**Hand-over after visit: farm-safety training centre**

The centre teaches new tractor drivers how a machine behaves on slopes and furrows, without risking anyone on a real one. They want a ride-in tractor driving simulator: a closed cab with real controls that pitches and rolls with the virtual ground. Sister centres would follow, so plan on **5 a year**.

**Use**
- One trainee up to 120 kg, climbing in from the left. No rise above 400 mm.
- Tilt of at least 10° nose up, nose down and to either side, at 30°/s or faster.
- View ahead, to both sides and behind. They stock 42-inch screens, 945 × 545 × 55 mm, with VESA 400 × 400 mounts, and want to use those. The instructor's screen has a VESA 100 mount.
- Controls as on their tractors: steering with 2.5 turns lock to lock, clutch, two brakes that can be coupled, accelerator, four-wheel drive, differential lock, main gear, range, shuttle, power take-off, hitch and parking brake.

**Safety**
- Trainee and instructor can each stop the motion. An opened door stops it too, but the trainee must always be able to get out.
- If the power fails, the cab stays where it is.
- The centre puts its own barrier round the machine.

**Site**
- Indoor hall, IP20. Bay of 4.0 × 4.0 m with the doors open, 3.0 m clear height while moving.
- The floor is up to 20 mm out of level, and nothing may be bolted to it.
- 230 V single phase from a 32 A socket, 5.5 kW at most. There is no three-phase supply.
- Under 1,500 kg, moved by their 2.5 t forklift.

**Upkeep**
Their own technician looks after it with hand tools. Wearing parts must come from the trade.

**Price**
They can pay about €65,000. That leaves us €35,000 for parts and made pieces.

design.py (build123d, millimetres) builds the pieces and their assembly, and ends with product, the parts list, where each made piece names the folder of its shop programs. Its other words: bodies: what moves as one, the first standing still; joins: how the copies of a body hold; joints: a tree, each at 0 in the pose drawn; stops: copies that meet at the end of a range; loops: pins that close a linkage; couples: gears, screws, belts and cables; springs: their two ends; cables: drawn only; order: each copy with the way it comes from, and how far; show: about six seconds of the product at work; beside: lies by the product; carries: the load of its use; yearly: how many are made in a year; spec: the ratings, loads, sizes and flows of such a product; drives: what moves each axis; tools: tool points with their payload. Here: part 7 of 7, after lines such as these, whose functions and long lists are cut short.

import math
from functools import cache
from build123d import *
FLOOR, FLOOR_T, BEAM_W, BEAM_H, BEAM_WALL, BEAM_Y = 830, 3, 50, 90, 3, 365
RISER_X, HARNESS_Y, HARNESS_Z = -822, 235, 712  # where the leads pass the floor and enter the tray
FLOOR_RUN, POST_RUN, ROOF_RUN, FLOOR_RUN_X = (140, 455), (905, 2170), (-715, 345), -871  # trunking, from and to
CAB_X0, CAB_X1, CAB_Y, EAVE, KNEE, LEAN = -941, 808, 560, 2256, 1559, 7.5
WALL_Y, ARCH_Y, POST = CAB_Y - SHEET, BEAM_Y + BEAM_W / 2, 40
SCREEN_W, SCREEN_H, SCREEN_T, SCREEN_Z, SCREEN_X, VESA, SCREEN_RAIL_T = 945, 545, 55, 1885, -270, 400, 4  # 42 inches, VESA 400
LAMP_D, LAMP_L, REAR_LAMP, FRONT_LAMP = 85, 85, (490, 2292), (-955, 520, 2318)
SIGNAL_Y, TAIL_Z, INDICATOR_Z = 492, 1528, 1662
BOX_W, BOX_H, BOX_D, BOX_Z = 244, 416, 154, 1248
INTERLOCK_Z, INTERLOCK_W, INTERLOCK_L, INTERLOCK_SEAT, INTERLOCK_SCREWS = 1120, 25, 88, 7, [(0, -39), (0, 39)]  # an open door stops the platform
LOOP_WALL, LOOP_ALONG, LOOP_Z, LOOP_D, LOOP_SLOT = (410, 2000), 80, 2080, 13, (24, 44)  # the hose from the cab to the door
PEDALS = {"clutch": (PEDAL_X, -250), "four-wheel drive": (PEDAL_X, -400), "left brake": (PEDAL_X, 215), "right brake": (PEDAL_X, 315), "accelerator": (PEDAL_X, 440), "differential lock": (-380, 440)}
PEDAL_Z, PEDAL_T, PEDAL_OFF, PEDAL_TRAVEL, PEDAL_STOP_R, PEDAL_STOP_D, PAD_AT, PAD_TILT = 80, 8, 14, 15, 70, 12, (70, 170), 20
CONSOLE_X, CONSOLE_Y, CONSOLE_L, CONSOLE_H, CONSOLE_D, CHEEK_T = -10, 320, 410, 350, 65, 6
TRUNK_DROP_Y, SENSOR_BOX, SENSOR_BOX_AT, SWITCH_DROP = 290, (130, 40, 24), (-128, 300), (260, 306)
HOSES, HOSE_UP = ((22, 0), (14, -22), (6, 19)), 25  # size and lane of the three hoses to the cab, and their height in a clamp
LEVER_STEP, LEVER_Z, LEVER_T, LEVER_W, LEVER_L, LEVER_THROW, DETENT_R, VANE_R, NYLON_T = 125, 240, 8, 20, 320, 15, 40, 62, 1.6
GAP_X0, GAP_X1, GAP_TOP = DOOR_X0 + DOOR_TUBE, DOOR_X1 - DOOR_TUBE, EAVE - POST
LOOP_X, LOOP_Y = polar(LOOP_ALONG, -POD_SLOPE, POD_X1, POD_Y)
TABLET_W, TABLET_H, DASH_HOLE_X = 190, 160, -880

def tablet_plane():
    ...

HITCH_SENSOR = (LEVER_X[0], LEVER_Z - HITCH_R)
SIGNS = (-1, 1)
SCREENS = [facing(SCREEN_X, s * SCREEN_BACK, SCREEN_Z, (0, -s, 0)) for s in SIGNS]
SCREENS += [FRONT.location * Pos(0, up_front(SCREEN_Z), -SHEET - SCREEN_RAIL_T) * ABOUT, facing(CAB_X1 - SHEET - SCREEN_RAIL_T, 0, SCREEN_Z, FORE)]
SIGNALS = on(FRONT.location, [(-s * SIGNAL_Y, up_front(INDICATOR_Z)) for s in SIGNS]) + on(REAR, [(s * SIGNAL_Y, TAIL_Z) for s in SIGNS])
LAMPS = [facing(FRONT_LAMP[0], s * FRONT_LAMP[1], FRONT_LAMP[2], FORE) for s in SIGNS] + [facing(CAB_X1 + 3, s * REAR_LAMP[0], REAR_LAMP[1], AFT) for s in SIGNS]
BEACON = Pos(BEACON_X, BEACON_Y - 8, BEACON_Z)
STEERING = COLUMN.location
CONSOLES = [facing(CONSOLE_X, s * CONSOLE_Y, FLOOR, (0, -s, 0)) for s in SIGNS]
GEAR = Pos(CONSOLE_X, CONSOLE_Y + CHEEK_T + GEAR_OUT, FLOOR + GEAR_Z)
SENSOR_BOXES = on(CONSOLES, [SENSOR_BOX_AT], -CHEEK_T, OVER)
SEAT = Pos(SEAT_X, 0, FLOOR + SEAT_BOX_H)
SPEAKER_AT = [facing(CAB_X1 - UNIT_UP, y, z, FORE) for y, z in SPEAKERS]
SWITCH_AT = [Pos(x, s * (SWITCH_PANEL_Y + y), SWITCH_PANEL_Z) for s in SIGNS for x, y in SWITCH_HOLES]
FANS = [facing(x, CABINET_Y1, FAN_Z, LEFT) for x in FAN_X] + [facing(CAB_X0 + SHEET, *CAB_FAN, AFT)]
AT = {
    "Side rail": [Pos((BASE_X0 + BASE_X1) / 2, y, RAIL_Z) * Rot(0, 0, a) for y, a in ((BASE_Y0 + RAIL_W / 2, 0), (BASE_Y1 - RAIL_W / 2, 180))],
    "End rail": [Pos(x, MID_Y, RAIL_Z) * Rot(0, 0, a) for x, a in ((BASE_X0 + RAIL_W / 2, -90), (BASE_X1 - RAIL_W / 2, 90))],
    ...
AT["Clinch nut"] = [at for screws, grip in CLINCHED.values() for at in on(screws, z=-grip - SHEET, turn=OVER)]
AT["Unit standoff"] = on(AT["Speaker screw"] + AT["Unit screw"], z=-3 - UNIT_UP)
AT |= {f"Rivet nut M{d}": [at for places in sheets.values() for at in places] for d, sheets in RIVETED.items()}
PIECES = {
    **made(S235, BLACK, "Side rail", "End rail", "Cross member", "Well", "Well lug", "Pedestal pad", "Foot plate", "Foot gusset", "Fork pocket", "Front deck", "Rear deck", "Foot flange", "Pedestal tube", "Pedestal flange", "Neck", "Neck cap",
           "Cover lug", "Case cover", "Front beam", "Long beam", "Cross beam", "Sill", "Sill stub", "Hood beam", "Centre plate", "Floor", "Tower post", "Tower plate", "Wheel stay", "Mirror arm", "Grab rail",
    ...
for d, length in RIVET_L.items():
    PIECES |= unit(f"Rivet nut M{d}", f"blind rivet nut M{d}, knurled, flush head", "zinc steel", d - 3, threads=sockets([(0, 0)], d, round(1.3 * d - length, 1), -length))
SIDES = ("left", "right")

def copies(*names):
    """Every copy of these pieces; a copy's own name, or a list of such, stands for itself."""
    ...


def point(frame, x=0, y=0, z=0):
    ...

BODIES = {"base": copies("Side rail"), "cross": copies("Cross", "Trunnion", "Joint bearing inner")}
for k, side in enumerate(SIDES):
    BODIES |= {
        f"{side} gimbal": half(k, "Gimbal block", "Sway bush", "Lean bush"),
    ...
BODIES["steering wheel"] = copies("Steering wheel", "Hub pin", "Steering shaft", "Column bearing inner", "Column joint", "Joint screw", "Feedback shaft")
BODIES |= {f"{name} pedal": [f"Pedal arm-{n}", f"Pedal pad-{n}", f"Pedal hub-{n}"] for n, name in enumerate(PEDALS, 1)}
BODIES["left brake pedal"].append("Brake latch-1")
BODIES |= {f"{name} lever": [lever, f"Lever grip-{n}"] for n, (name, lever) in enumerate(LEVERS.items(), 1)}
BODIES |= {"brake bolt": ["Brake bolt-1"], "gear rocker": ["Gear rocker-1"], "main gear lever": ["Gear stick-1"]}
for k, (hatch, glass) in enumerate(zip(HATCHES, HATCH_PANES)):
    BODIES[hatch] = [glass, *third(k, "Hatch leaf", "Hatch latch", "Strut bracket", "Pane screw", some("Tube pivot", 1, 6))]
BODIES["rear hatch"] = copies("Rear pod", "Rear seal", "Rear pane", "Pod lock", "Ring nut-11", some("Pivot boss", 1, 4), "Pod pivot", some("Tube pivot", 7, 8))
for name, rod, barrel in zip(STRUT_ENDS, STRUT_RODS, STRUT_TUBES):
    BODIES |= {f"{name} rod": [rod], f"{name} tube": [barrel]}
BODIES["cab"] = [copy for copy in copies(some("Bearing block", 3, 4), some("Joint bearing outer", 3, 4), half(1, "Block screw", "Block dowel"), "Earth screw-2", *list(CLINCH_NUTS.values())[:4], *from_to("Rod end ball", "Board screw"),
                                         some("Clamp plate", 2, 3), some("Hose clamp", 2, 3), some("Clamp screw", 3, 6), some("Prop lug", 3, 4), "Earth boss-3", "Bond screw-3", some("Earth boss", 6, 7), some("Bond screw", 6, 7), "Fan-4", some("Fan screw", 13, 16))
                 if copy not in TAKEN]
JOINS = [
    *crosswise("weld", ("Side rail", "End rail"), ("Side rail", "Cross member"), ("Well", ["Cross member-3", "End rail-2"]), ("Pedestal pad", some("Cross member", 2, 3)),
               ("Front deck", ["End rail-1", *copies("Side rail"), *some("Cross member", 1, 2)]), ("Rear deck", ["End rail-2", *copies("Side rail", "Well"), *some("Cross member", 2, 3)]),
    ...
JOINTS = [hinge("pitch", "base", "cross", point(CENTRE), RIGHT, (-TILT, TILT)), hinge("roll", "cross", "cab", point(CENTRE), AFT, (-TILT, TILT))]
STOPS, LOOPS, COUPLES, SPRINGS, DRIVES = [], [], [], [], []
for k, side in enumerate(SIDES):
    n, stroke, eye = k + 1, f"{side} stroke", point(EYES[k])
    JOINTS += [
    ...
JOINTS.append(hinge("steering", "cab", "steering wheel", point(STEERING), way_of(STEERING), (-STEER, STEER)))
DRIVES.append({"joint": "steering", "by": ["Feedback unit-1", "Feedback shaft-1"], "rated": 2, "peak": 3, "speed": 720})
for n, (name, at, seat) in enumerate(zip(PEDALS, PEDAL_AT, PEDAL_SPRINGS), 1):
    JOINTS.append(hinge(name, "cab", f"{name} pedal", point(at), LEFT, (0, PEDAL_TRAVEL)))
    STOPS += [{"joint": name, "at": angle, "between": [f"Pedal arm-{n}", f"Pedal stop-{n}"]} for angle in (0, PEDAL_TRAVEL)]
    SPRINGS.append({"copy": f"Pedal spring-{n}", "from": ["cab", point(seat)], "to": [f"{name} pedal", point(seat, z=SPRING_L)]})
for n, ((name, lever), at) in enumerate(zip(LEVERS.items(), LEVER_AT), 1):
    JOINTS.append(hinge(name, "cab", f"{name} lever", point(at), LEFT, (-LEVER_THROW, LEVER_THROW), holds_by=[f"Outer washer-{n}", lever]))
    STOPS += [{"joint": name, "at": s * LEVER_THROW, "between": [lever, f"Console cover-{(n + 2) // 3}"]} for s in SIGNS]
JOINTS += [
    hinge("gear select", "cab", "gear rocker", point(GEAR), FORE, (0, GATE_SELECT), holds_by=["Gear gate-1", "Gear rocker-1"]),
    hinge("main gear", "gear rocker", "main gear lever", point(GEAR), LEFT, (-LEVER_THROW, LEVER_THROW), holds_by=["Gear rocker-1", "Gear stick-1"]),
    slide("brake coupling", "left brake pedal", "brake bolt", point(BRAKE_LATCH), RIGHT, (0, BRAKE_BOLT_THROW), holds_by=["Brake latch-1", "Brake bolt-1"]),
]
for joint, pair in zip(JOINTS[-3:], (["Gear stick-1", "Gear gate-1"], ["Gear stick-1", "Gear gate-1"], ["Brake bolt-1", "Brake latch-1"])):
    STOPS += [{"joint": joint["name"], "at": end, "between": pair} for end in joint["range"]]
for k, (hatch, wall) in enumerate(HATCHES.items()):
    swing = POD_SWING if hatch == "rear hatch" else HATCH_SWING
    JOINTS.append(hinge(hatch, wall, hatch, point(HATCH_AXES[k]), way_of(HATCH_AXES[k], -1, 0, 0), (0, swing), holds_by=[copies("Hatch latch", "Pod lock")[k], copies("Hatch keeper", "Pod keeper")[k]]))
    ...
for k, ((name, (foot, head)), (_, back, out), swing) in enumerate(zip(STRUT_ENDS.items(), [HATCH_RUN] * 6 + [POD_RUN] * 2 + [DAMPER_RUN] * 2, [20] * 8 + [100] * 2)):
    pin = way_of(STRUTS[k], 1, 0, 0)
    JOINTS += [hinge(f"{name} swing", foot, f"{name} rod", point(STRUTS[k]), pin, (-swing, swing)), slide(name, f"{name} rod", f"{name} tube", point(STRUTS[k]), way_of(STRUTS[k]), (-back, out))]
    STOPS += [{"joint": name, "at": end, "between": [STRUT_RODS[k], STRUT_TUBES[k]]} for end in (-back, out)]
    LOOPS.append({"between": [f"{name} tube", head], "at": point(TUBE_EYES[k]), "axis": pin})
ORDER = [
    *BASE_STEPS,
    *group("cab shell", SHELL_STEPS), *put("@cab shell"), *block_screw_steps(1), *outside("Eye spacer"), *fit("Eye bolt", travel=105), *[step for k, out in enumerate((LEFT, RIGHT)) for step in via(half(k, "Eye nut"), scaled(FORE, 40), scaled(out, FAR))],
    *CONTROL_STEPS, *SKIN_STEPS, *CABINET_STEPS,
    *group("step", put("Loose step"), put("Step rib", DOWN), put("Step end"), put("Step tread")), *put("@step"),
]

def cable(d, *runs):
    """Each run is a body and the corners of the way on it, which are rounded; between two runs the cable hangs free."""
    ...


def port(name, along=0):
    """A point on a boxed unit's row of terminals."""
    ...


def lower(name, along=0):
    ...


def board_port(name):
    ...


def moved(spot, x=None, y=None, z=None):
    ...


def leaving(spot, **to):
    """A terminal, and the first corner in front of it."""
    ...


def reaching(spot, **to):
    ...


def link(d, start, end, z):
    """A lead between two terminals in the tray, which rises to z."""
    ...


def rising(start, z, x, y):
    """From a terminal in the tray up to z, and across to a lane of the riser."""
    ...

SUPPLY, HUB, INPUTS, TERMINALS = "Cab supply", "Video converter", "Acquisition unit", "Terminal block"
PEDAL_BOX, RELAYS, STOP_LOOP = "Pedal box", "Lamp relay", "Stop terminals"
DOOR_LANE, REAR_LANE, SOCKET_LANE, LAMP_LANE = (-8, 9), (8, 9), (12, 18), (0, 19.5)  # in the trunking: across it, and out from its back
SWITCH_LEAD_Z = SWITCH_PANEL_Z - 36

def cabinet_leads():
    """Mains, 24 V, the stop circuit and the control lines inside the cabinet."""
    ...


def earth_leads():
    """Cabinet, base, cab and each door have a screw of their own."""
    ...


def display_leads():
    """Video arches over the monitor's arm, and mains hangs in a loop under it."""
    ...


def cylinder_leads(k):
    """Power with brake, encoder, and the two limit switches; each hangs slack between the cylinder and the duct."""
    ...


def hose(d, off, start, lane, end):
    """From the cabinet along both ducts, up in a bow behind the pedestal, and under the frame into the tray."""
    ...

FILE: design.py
def hoses():
    """Data, power, and the cab's stop loop."""
    feed, loop = port(SUPPLY, 45), port(STOP_LOOP, 8)
    return [
        hose(*HOSES[0], [*leaving(port("Computer", 20), z=770), (940, 1259, 770), (940, 1120, 600)], 1046, reaching(port(HUB, 80), z=HARNESS_Z)),
        hose(*HOSES[1], [*leaving(lower(TERMINALS, 6), y=1135), (900, 1135, 660), (900, 1075, 560)], 1022, [moved(feed, z=HARNESS_Z), *reaching(feed, z=HARNESS_Z)]),
        hose(*HOSES[2], [*leaving(lower("Safety relay"), y=1145), (870, 1145, 600), (870, 1040, 500)], 1005, [moved(loop, x=loop[0] + 70, z=HARNESS_Z), *reaching(loop, z=HARNESS_Z)]),
    ]


def dash_leads():
    """Within the tray, and up the dash to the front monitor, the tablet, the fan and the feedback unit."""
    tablet, screen_foot = tablet_plane().location, -SCREEN_H / 2
    leads = [
        link(7, port(SUPPLY, 30), port(HUB, 55), 675),
        link(4, port(SUPPLY, 54), point(AT["Earth screw"][1], z=2.7), 665),
        link(4, port(SUPPLY, -50), board_port("supply"), 662),
        link(5, board_port("out"), port(INPUTS), 655),
        link(4, port(INPUTS, -52), port(HUB, -88), 668),
        link(4, port(SUPPLY, -30), port(PEDAL_BOX, 52), 660),
        link(6, port(PEDAL_BOX, -50), port(INPUTS, -30), 665),
        link(5, port(SUPPLY, -20), port(RELAYS, -20), 665),
        link(4, port(RELAYS, 42), port(HUB, 66), 684),
        cable(LOOP_D, ("cab", *rising(port(HUB, -70), 760, DASH_HOLE_X, 0), (DASH_HOLE_X, 0, 1560), point(SCREENS[2], 0, screen_foot - 30, 42), point(SCREENS[2], 0, screen_foot, 42))),
        cable(4, ("cab", *rising(port(HUB, 38), 700, -790, 0), (-790, 0, 1330), point(tablet, z=-60), point(tablet))),
        cable(3, ("cab", *rising(port(SUPPLY, -40), 732, -884, -34), (-884, -34, 880), (-884, -170, 880), (-884, -170, 950), *reaching(point(FANS[-1], 27, -60, 12), z=990))),
    ]
    for d, start, y in ((4, port(HUB, 45), 8), (5, port(SUPPLY, 15), -8)):
        leads.append(cable(d, ("cab", *rising(start, 690, -778, y), (-778, y, 950), point(STEERING, 0, y, -230), point(STEERING, 0, y, -150))))
    return leads


def panel_lead(switch, off, end):
    """From the side of a switch down the wheel arch, through the floor, and under it into the tray."""
    x, y, _ = point(switch)
    s, drop = math.copysign(1, y), SWITCH_DROP[0]
    wall, lane = s * (ARCH_Y - 6), s * (SWITCH_DROP[1] + off)
    return cable(5, ("cab", *leaving((x, y - 11 * s, SWITCH_LEAD_Z), y=wall), (x, wall, 980), *leaving((drop, lane, FLOOR + 50), z=HARNESS_Z), (-570, lane, HARNESS_Z), *reaching(end, z=HARNESS_Z - 20)))


def panel_leads():
    """The selectors of a panel share one lead; the stop button has its own."""
    spots = [Vector(moved(point(at), z=SWITCH_LEAD_Z)) for at in SWITCH_AT]
    bridges = [cable(3, ("cab", spots[a] + way, spots[b] - way)) for a, b in ((0, 1), (2, 1), (5, 4)) for way in [(spots[b] - spots[a]).normalized() * 11]]
    return [*bridges, panel_lead(SWITCH_AT[1], 0, port(INPUTS, 56)), panel_lead(SWITCH_AT[4], -3, port(INPUTS, 44)), panel_lead(SWITCH_AT[3], 3, port(STOP_LOOP, 22))]


def lane_at(s, lane, x):
    """A point of a lane along a roof rail."""
    return (x, s * (WALL_Y - POST - lane[1]), EAVE - POST / 2 - lane[0])


def lamp_leads(k):
    """One side's loom of five cores: lamp relay, indicator, front work lamp, rear work lamp, tail lamp."""
    s, under = SIGNS[k], 2 - LAMP_D / 2
    indicator, tail, front, rear = SIGNALS[k], SIGNALS[k + 2], AT["Grommet"][k + 2], AT["Grommet"][k + 4]
    front_in, rear_in = (point(at, 0, under + 2.5, 40) for at in LAMPS[k::2])
    front_out, rear_out = (point(at, 0, under, 50) for at in LAMPS[k::2])
    roof = [lane_at(s, LAMP_LANE, x) for x in (ROOF_RUN[0] - 20, ROOF_RUN[1] + 120)]
    dash = [*rising(port(RELAYS, -42 + 10 * k), 780 + 8 * k, -800, s * 36), (-800, s * 36, 1300), (DASH_HOLE_X, s * 25, 1450), (DASH_HOLE_X, s * 25, 1570), (DASH_HOLE_X, s * SIGNAL_Y, 1570)]
    return [
        cable(4, ("cab", *dash, point(indicator, 0, -3, -36), point(indicator, 0, -3))),
        cable(4, ("cab", point(indicator, 0, 3), point(indicator, 0, 3, -22), point(front, 0, -3, -22), point(front, 0, -3, 30), *reaching(front_in, z=2235))),
        cable(4, ("cab", *leaving(front_out, z=2228), point(front, 0, 3, 26), point(front, 0, 3, -60), *roof, point(rear, 0, 3, -90), point(rear, 0, 3, 43), rear_in)),
        cable(4, ("cab", rear_out, point(rear, 0, -3, 53), point(rear, 0, -3, -24), point(tail, z=-24), point(tail))),
    ]


def up_corner(s, start, z, lane):
    """From the tray through the riser and the dash's side, then in trunking along the floor and up a front post."""
    x, low, top = FLOOR_RUN_X + lane[0], FLOOR + 16, lane_at(s, lane, GAP_X0 - POST / 2 + lane[0])
    return [*rising(start, z, x, s * 24), (x, s * 24, low), (x, top[1], low), *reaching(top, z=low)]


def door_lead(k):
    """To a door's monitor, in a loop across the hinges."""
    s, (x, z) = SIGNS[k], LOOP_WALL
    down = lane_at(s, DOOR_LANE, x)
    way = [*up_corner(s, port(HUB, -52 + 14 * k), 735 + 15 * k, DOOR_LANE), down, *leaving(moved(down, z=z), y=s * (CAB_Y + 6))]
    return cable(LOOP_D, ("cab", *way), (f"{SIDES[k]} door", *reaching((SCREEN_X + SCREEN_W / 2, s * LOOP_Y, LOOP_Z), x=LOOP_X + 46)))


def interlock_lead(k):
    """Down the post, along the floor and down the riser to the stop terminals."""
    s, start, x, z = SIGNS[k], point(AT["Door switch"][k], 0, -INTERLOCK_L / 2, 6.5), -816, FLOOR + 44
    return cable(4, ("cab", *leaving(start, z=z), (start[0], s * 480, z), (x, s * 480, z), *leaving((x, s * 48, z), z=770), *reaching(port(STOP_LOOP, -22 + 14 * k), z=770)))


def rear_leads():
    """Rear monitor, speakers, service sockets and beacon."""
    left_speaker, right_speaker = ([point(at, x, 39, 60) for x in (-20, 20)] for at in SPEAKER_AT)
    backs = [[point(at, x, 0, -30) for x in (-12, 12, 0)] for at in AT["Box socket"]]
    return [
        cable(LOOP_D, ("cab", *up_corner(-1, port(HUB, -22), 720, REAR_LANE), lane_at(-1, REAR_LANE, 640), *leaving(moved(lane_at(-1, REAR_LANE, 756), y=-400), z=SCREEN_Z + SCREEN_H / 2))),
        cable(5, ("cab", *up_corner(1, port(HUB), 730, REAR_LANE), *leaving(lane_at(1, REAR_LANE, 700), z=1540), moved(right_speaker[0], x=700, z=1500), *reaching(right_speaker[0], x=700))),
        cable(5, ("cab", *leaving(right_speaker[1], x=712), *reaching(left_speaker[0], x=712))),
        cable(6, ("cab", *up_corner(1, port(HUB, 14), 738, SOCKET_LANE), *leaving(lane_at(1, SOCKET_LANE, 720), z=1550), (760, 0, 1480), (760, 0, BOX_Z), (870, 0, BOX_Z), *reaching(backs[2][2], x=870))),
        *[cable(5, ("cab", *leaving(backs[n + 1][n], x=900), *reaching(backs[n][n], x=900))) for n in range(2)],
        cable(4, ("cab", point(LAMPS[2], 4.5 - LAMP_D / 2, 0, 40), point(LAMPS[2], -100, 0, 40), point(BEACON, 70, 0, 9), point(BEACON, 32, 0, 9))),
    ]


def lever_leads(k):
    """A console's sensors to their box, and its trunk through the console and the floor to the input board."""
    box, (_, h, depth), end, y = SENSOR_BOXES[k], SENSOR_BOX, board_port(SIDES[k]), SIGNS[k] * TRUNK_DROP_Y
    spurs = [cable(3, ("cab", point(at, z=36), point(at, z=52), *[point(box, 16 * n - 40, h / 2 - 16, depth + z) for z in (22, 0)])) for n, at in enumerate(AT["Lever sensor"][6 * k:6 * k + 6])]
    inside = [point(box, 60, h / 2, 9), point(box, 60, 160, 9), *[point(CONSOLES[k], SENSOR_BOX_AT[0] + 60, 70, z) for z in (-22, 30)]]
    return [*spurs, cable(6, ("cab", *inside, *leaving((CONSOLE_X, y, FLOOR + 60), z=HARNESS_Z), (end[0], y, HARNESS_Z), *reaching(end, z=HARNESS_Z - 20)))]


def right_console_leads():
    """The gear gate's sensors to the sensor box; its lock and the hitch sensor through the console and the floor to the tray."""
    console, (_, h, depth), sensor = CONSOLES[1], SENSOR_BOX, AT["Hitch sensor"][0]

    def down(x, off, end):
        y = TRUNK_DROP_Y + off
        return [point(console, x, 90, -30), point(console, x, 90, CONSOLE_Y - y), *leaving((CONSOLE_X, y, FLOOR + 50), z=HARNESS_Z), (-580, y, HARNESS_Z), *reaching(end, z=HARNESS_Z - 12)]

    plug = point(SENSOR_BOXES[1], 24, h / 2 - 16, depth)
    return [
        cable(5, ("cab", moved(plug, x=CONSOLE_X - 38, y=plug[1] + 24), *reaching(plug, y=plug[1] + 24))),
        cable(3, ("cab", point(GEAR, 30, 10, -22), point(GEAR, 30, 10, -100), *down(40, -5, port(RELAYS, 20)))),
        cable(3, ("cab", point(sensor, z=51), point(sensor, z=70), point(console, HITCH_SENSOR[0], 90, -70), *down(HITCH_SENSOR[0], 5, port(PEDAL_BOX, 36))[1:])),
    ]


def pedal_lead(n):
    """Along the floor, into the dash's side, and down the riser to the pedal box."""
    back, x, z, level = point(AT["Pedal sensor"][n], z=51), -844 + 4 * n, FLOOR + 30, 720 - 5 * n
    y, lane = back[1] + 15, math.copysign(36, back[1])
    return cable(3, ("cab", *leaving(back, y=y), (back[0] - 30, y, z), (x, y, z), (x, lane, z), (x, lane, level), *reaching(port(PEDAL_BOX, 12 * n - 36), z=level)))


CABLES = [*cabinet_leads(), *earth_leads(), *display_leads(), *hoses(), *dash_leads(), *panel_leads(), *right_console_leads(), *rear_leads(), *map(pedal_lead, range(len(PEDALS)))]
for k in range(len(SIDES)):
    CABLES += [*cylinder_leads(k), *lamp_leads(k), door_lead(k), interlock_lead(k), *lever_leads(k)]

product = {
    "name": "Tractor driving simulator",
    "yearly": 5,
    "pieces": PIECES,
    "bodies": BODIES,
    "joins": JOINS,
    "joints": JOINTS,
    "stops": STOPS,
    "loops": LOOPS,
    "couples": COUPLES,
    "springs": SPRINGS,
    "drives": DRIVES,
    "tools": [{"on": "Seat-1", "at": point(SEAT, z=300), "payload_kg": 120}],
    "cables": CABLES,
    "order": ORDER,
    "show": [
        {"move": {"clutch": PEDAL_TRAVEL, "main gear": LEVER_THROW, "shuttle": LEVER_THROW}, "seconds": 0.6},
        {"move": {"clutch": 0, "accelerator": PEDAL_TRAVEL, "left stroke": -90, "right stroke": -90}, "seconds": 1.2},
        {"move": {"steering": 270, "left stroke": -90, "right stroke": 90}, "seconds": 1.2},
        {"move": {"steering": -270, "left stroke": 90, "right stroke": -90}, "seconds": 1.4},
        {"move": {"steering": 0, "accelerator": 0, "left brake": PEDAL_TRAVEL, "right brake": PEDAL_TRAVEL, "left stroke": 90, "right stroke": 90}, "seconds": 1.2},
        {"move": {"left brake": 0, "right brake": 0, "main gear": 0, "shuttle": 0, "left stroke": 0, "right stroke": 0}, "seconds": 0.9},
    ],
    "carries": [{"on": [name], "newtons": 1200} for name in ("Seat-1", "Fixed step-1", "Fixed step-2", "Step tread-1")],
    "beside": copies("Loose step", "Step end", "Step rib", "Step tread"),
    "spec": {
        "grams": 1100000,
        "volts": 230,
        "watts": 5500,
        "ip": 20,
        "mates": [["Cab monitor-1", "VESA 400"], ["Monitor arm-1", "VESA 100"]],
    },
}
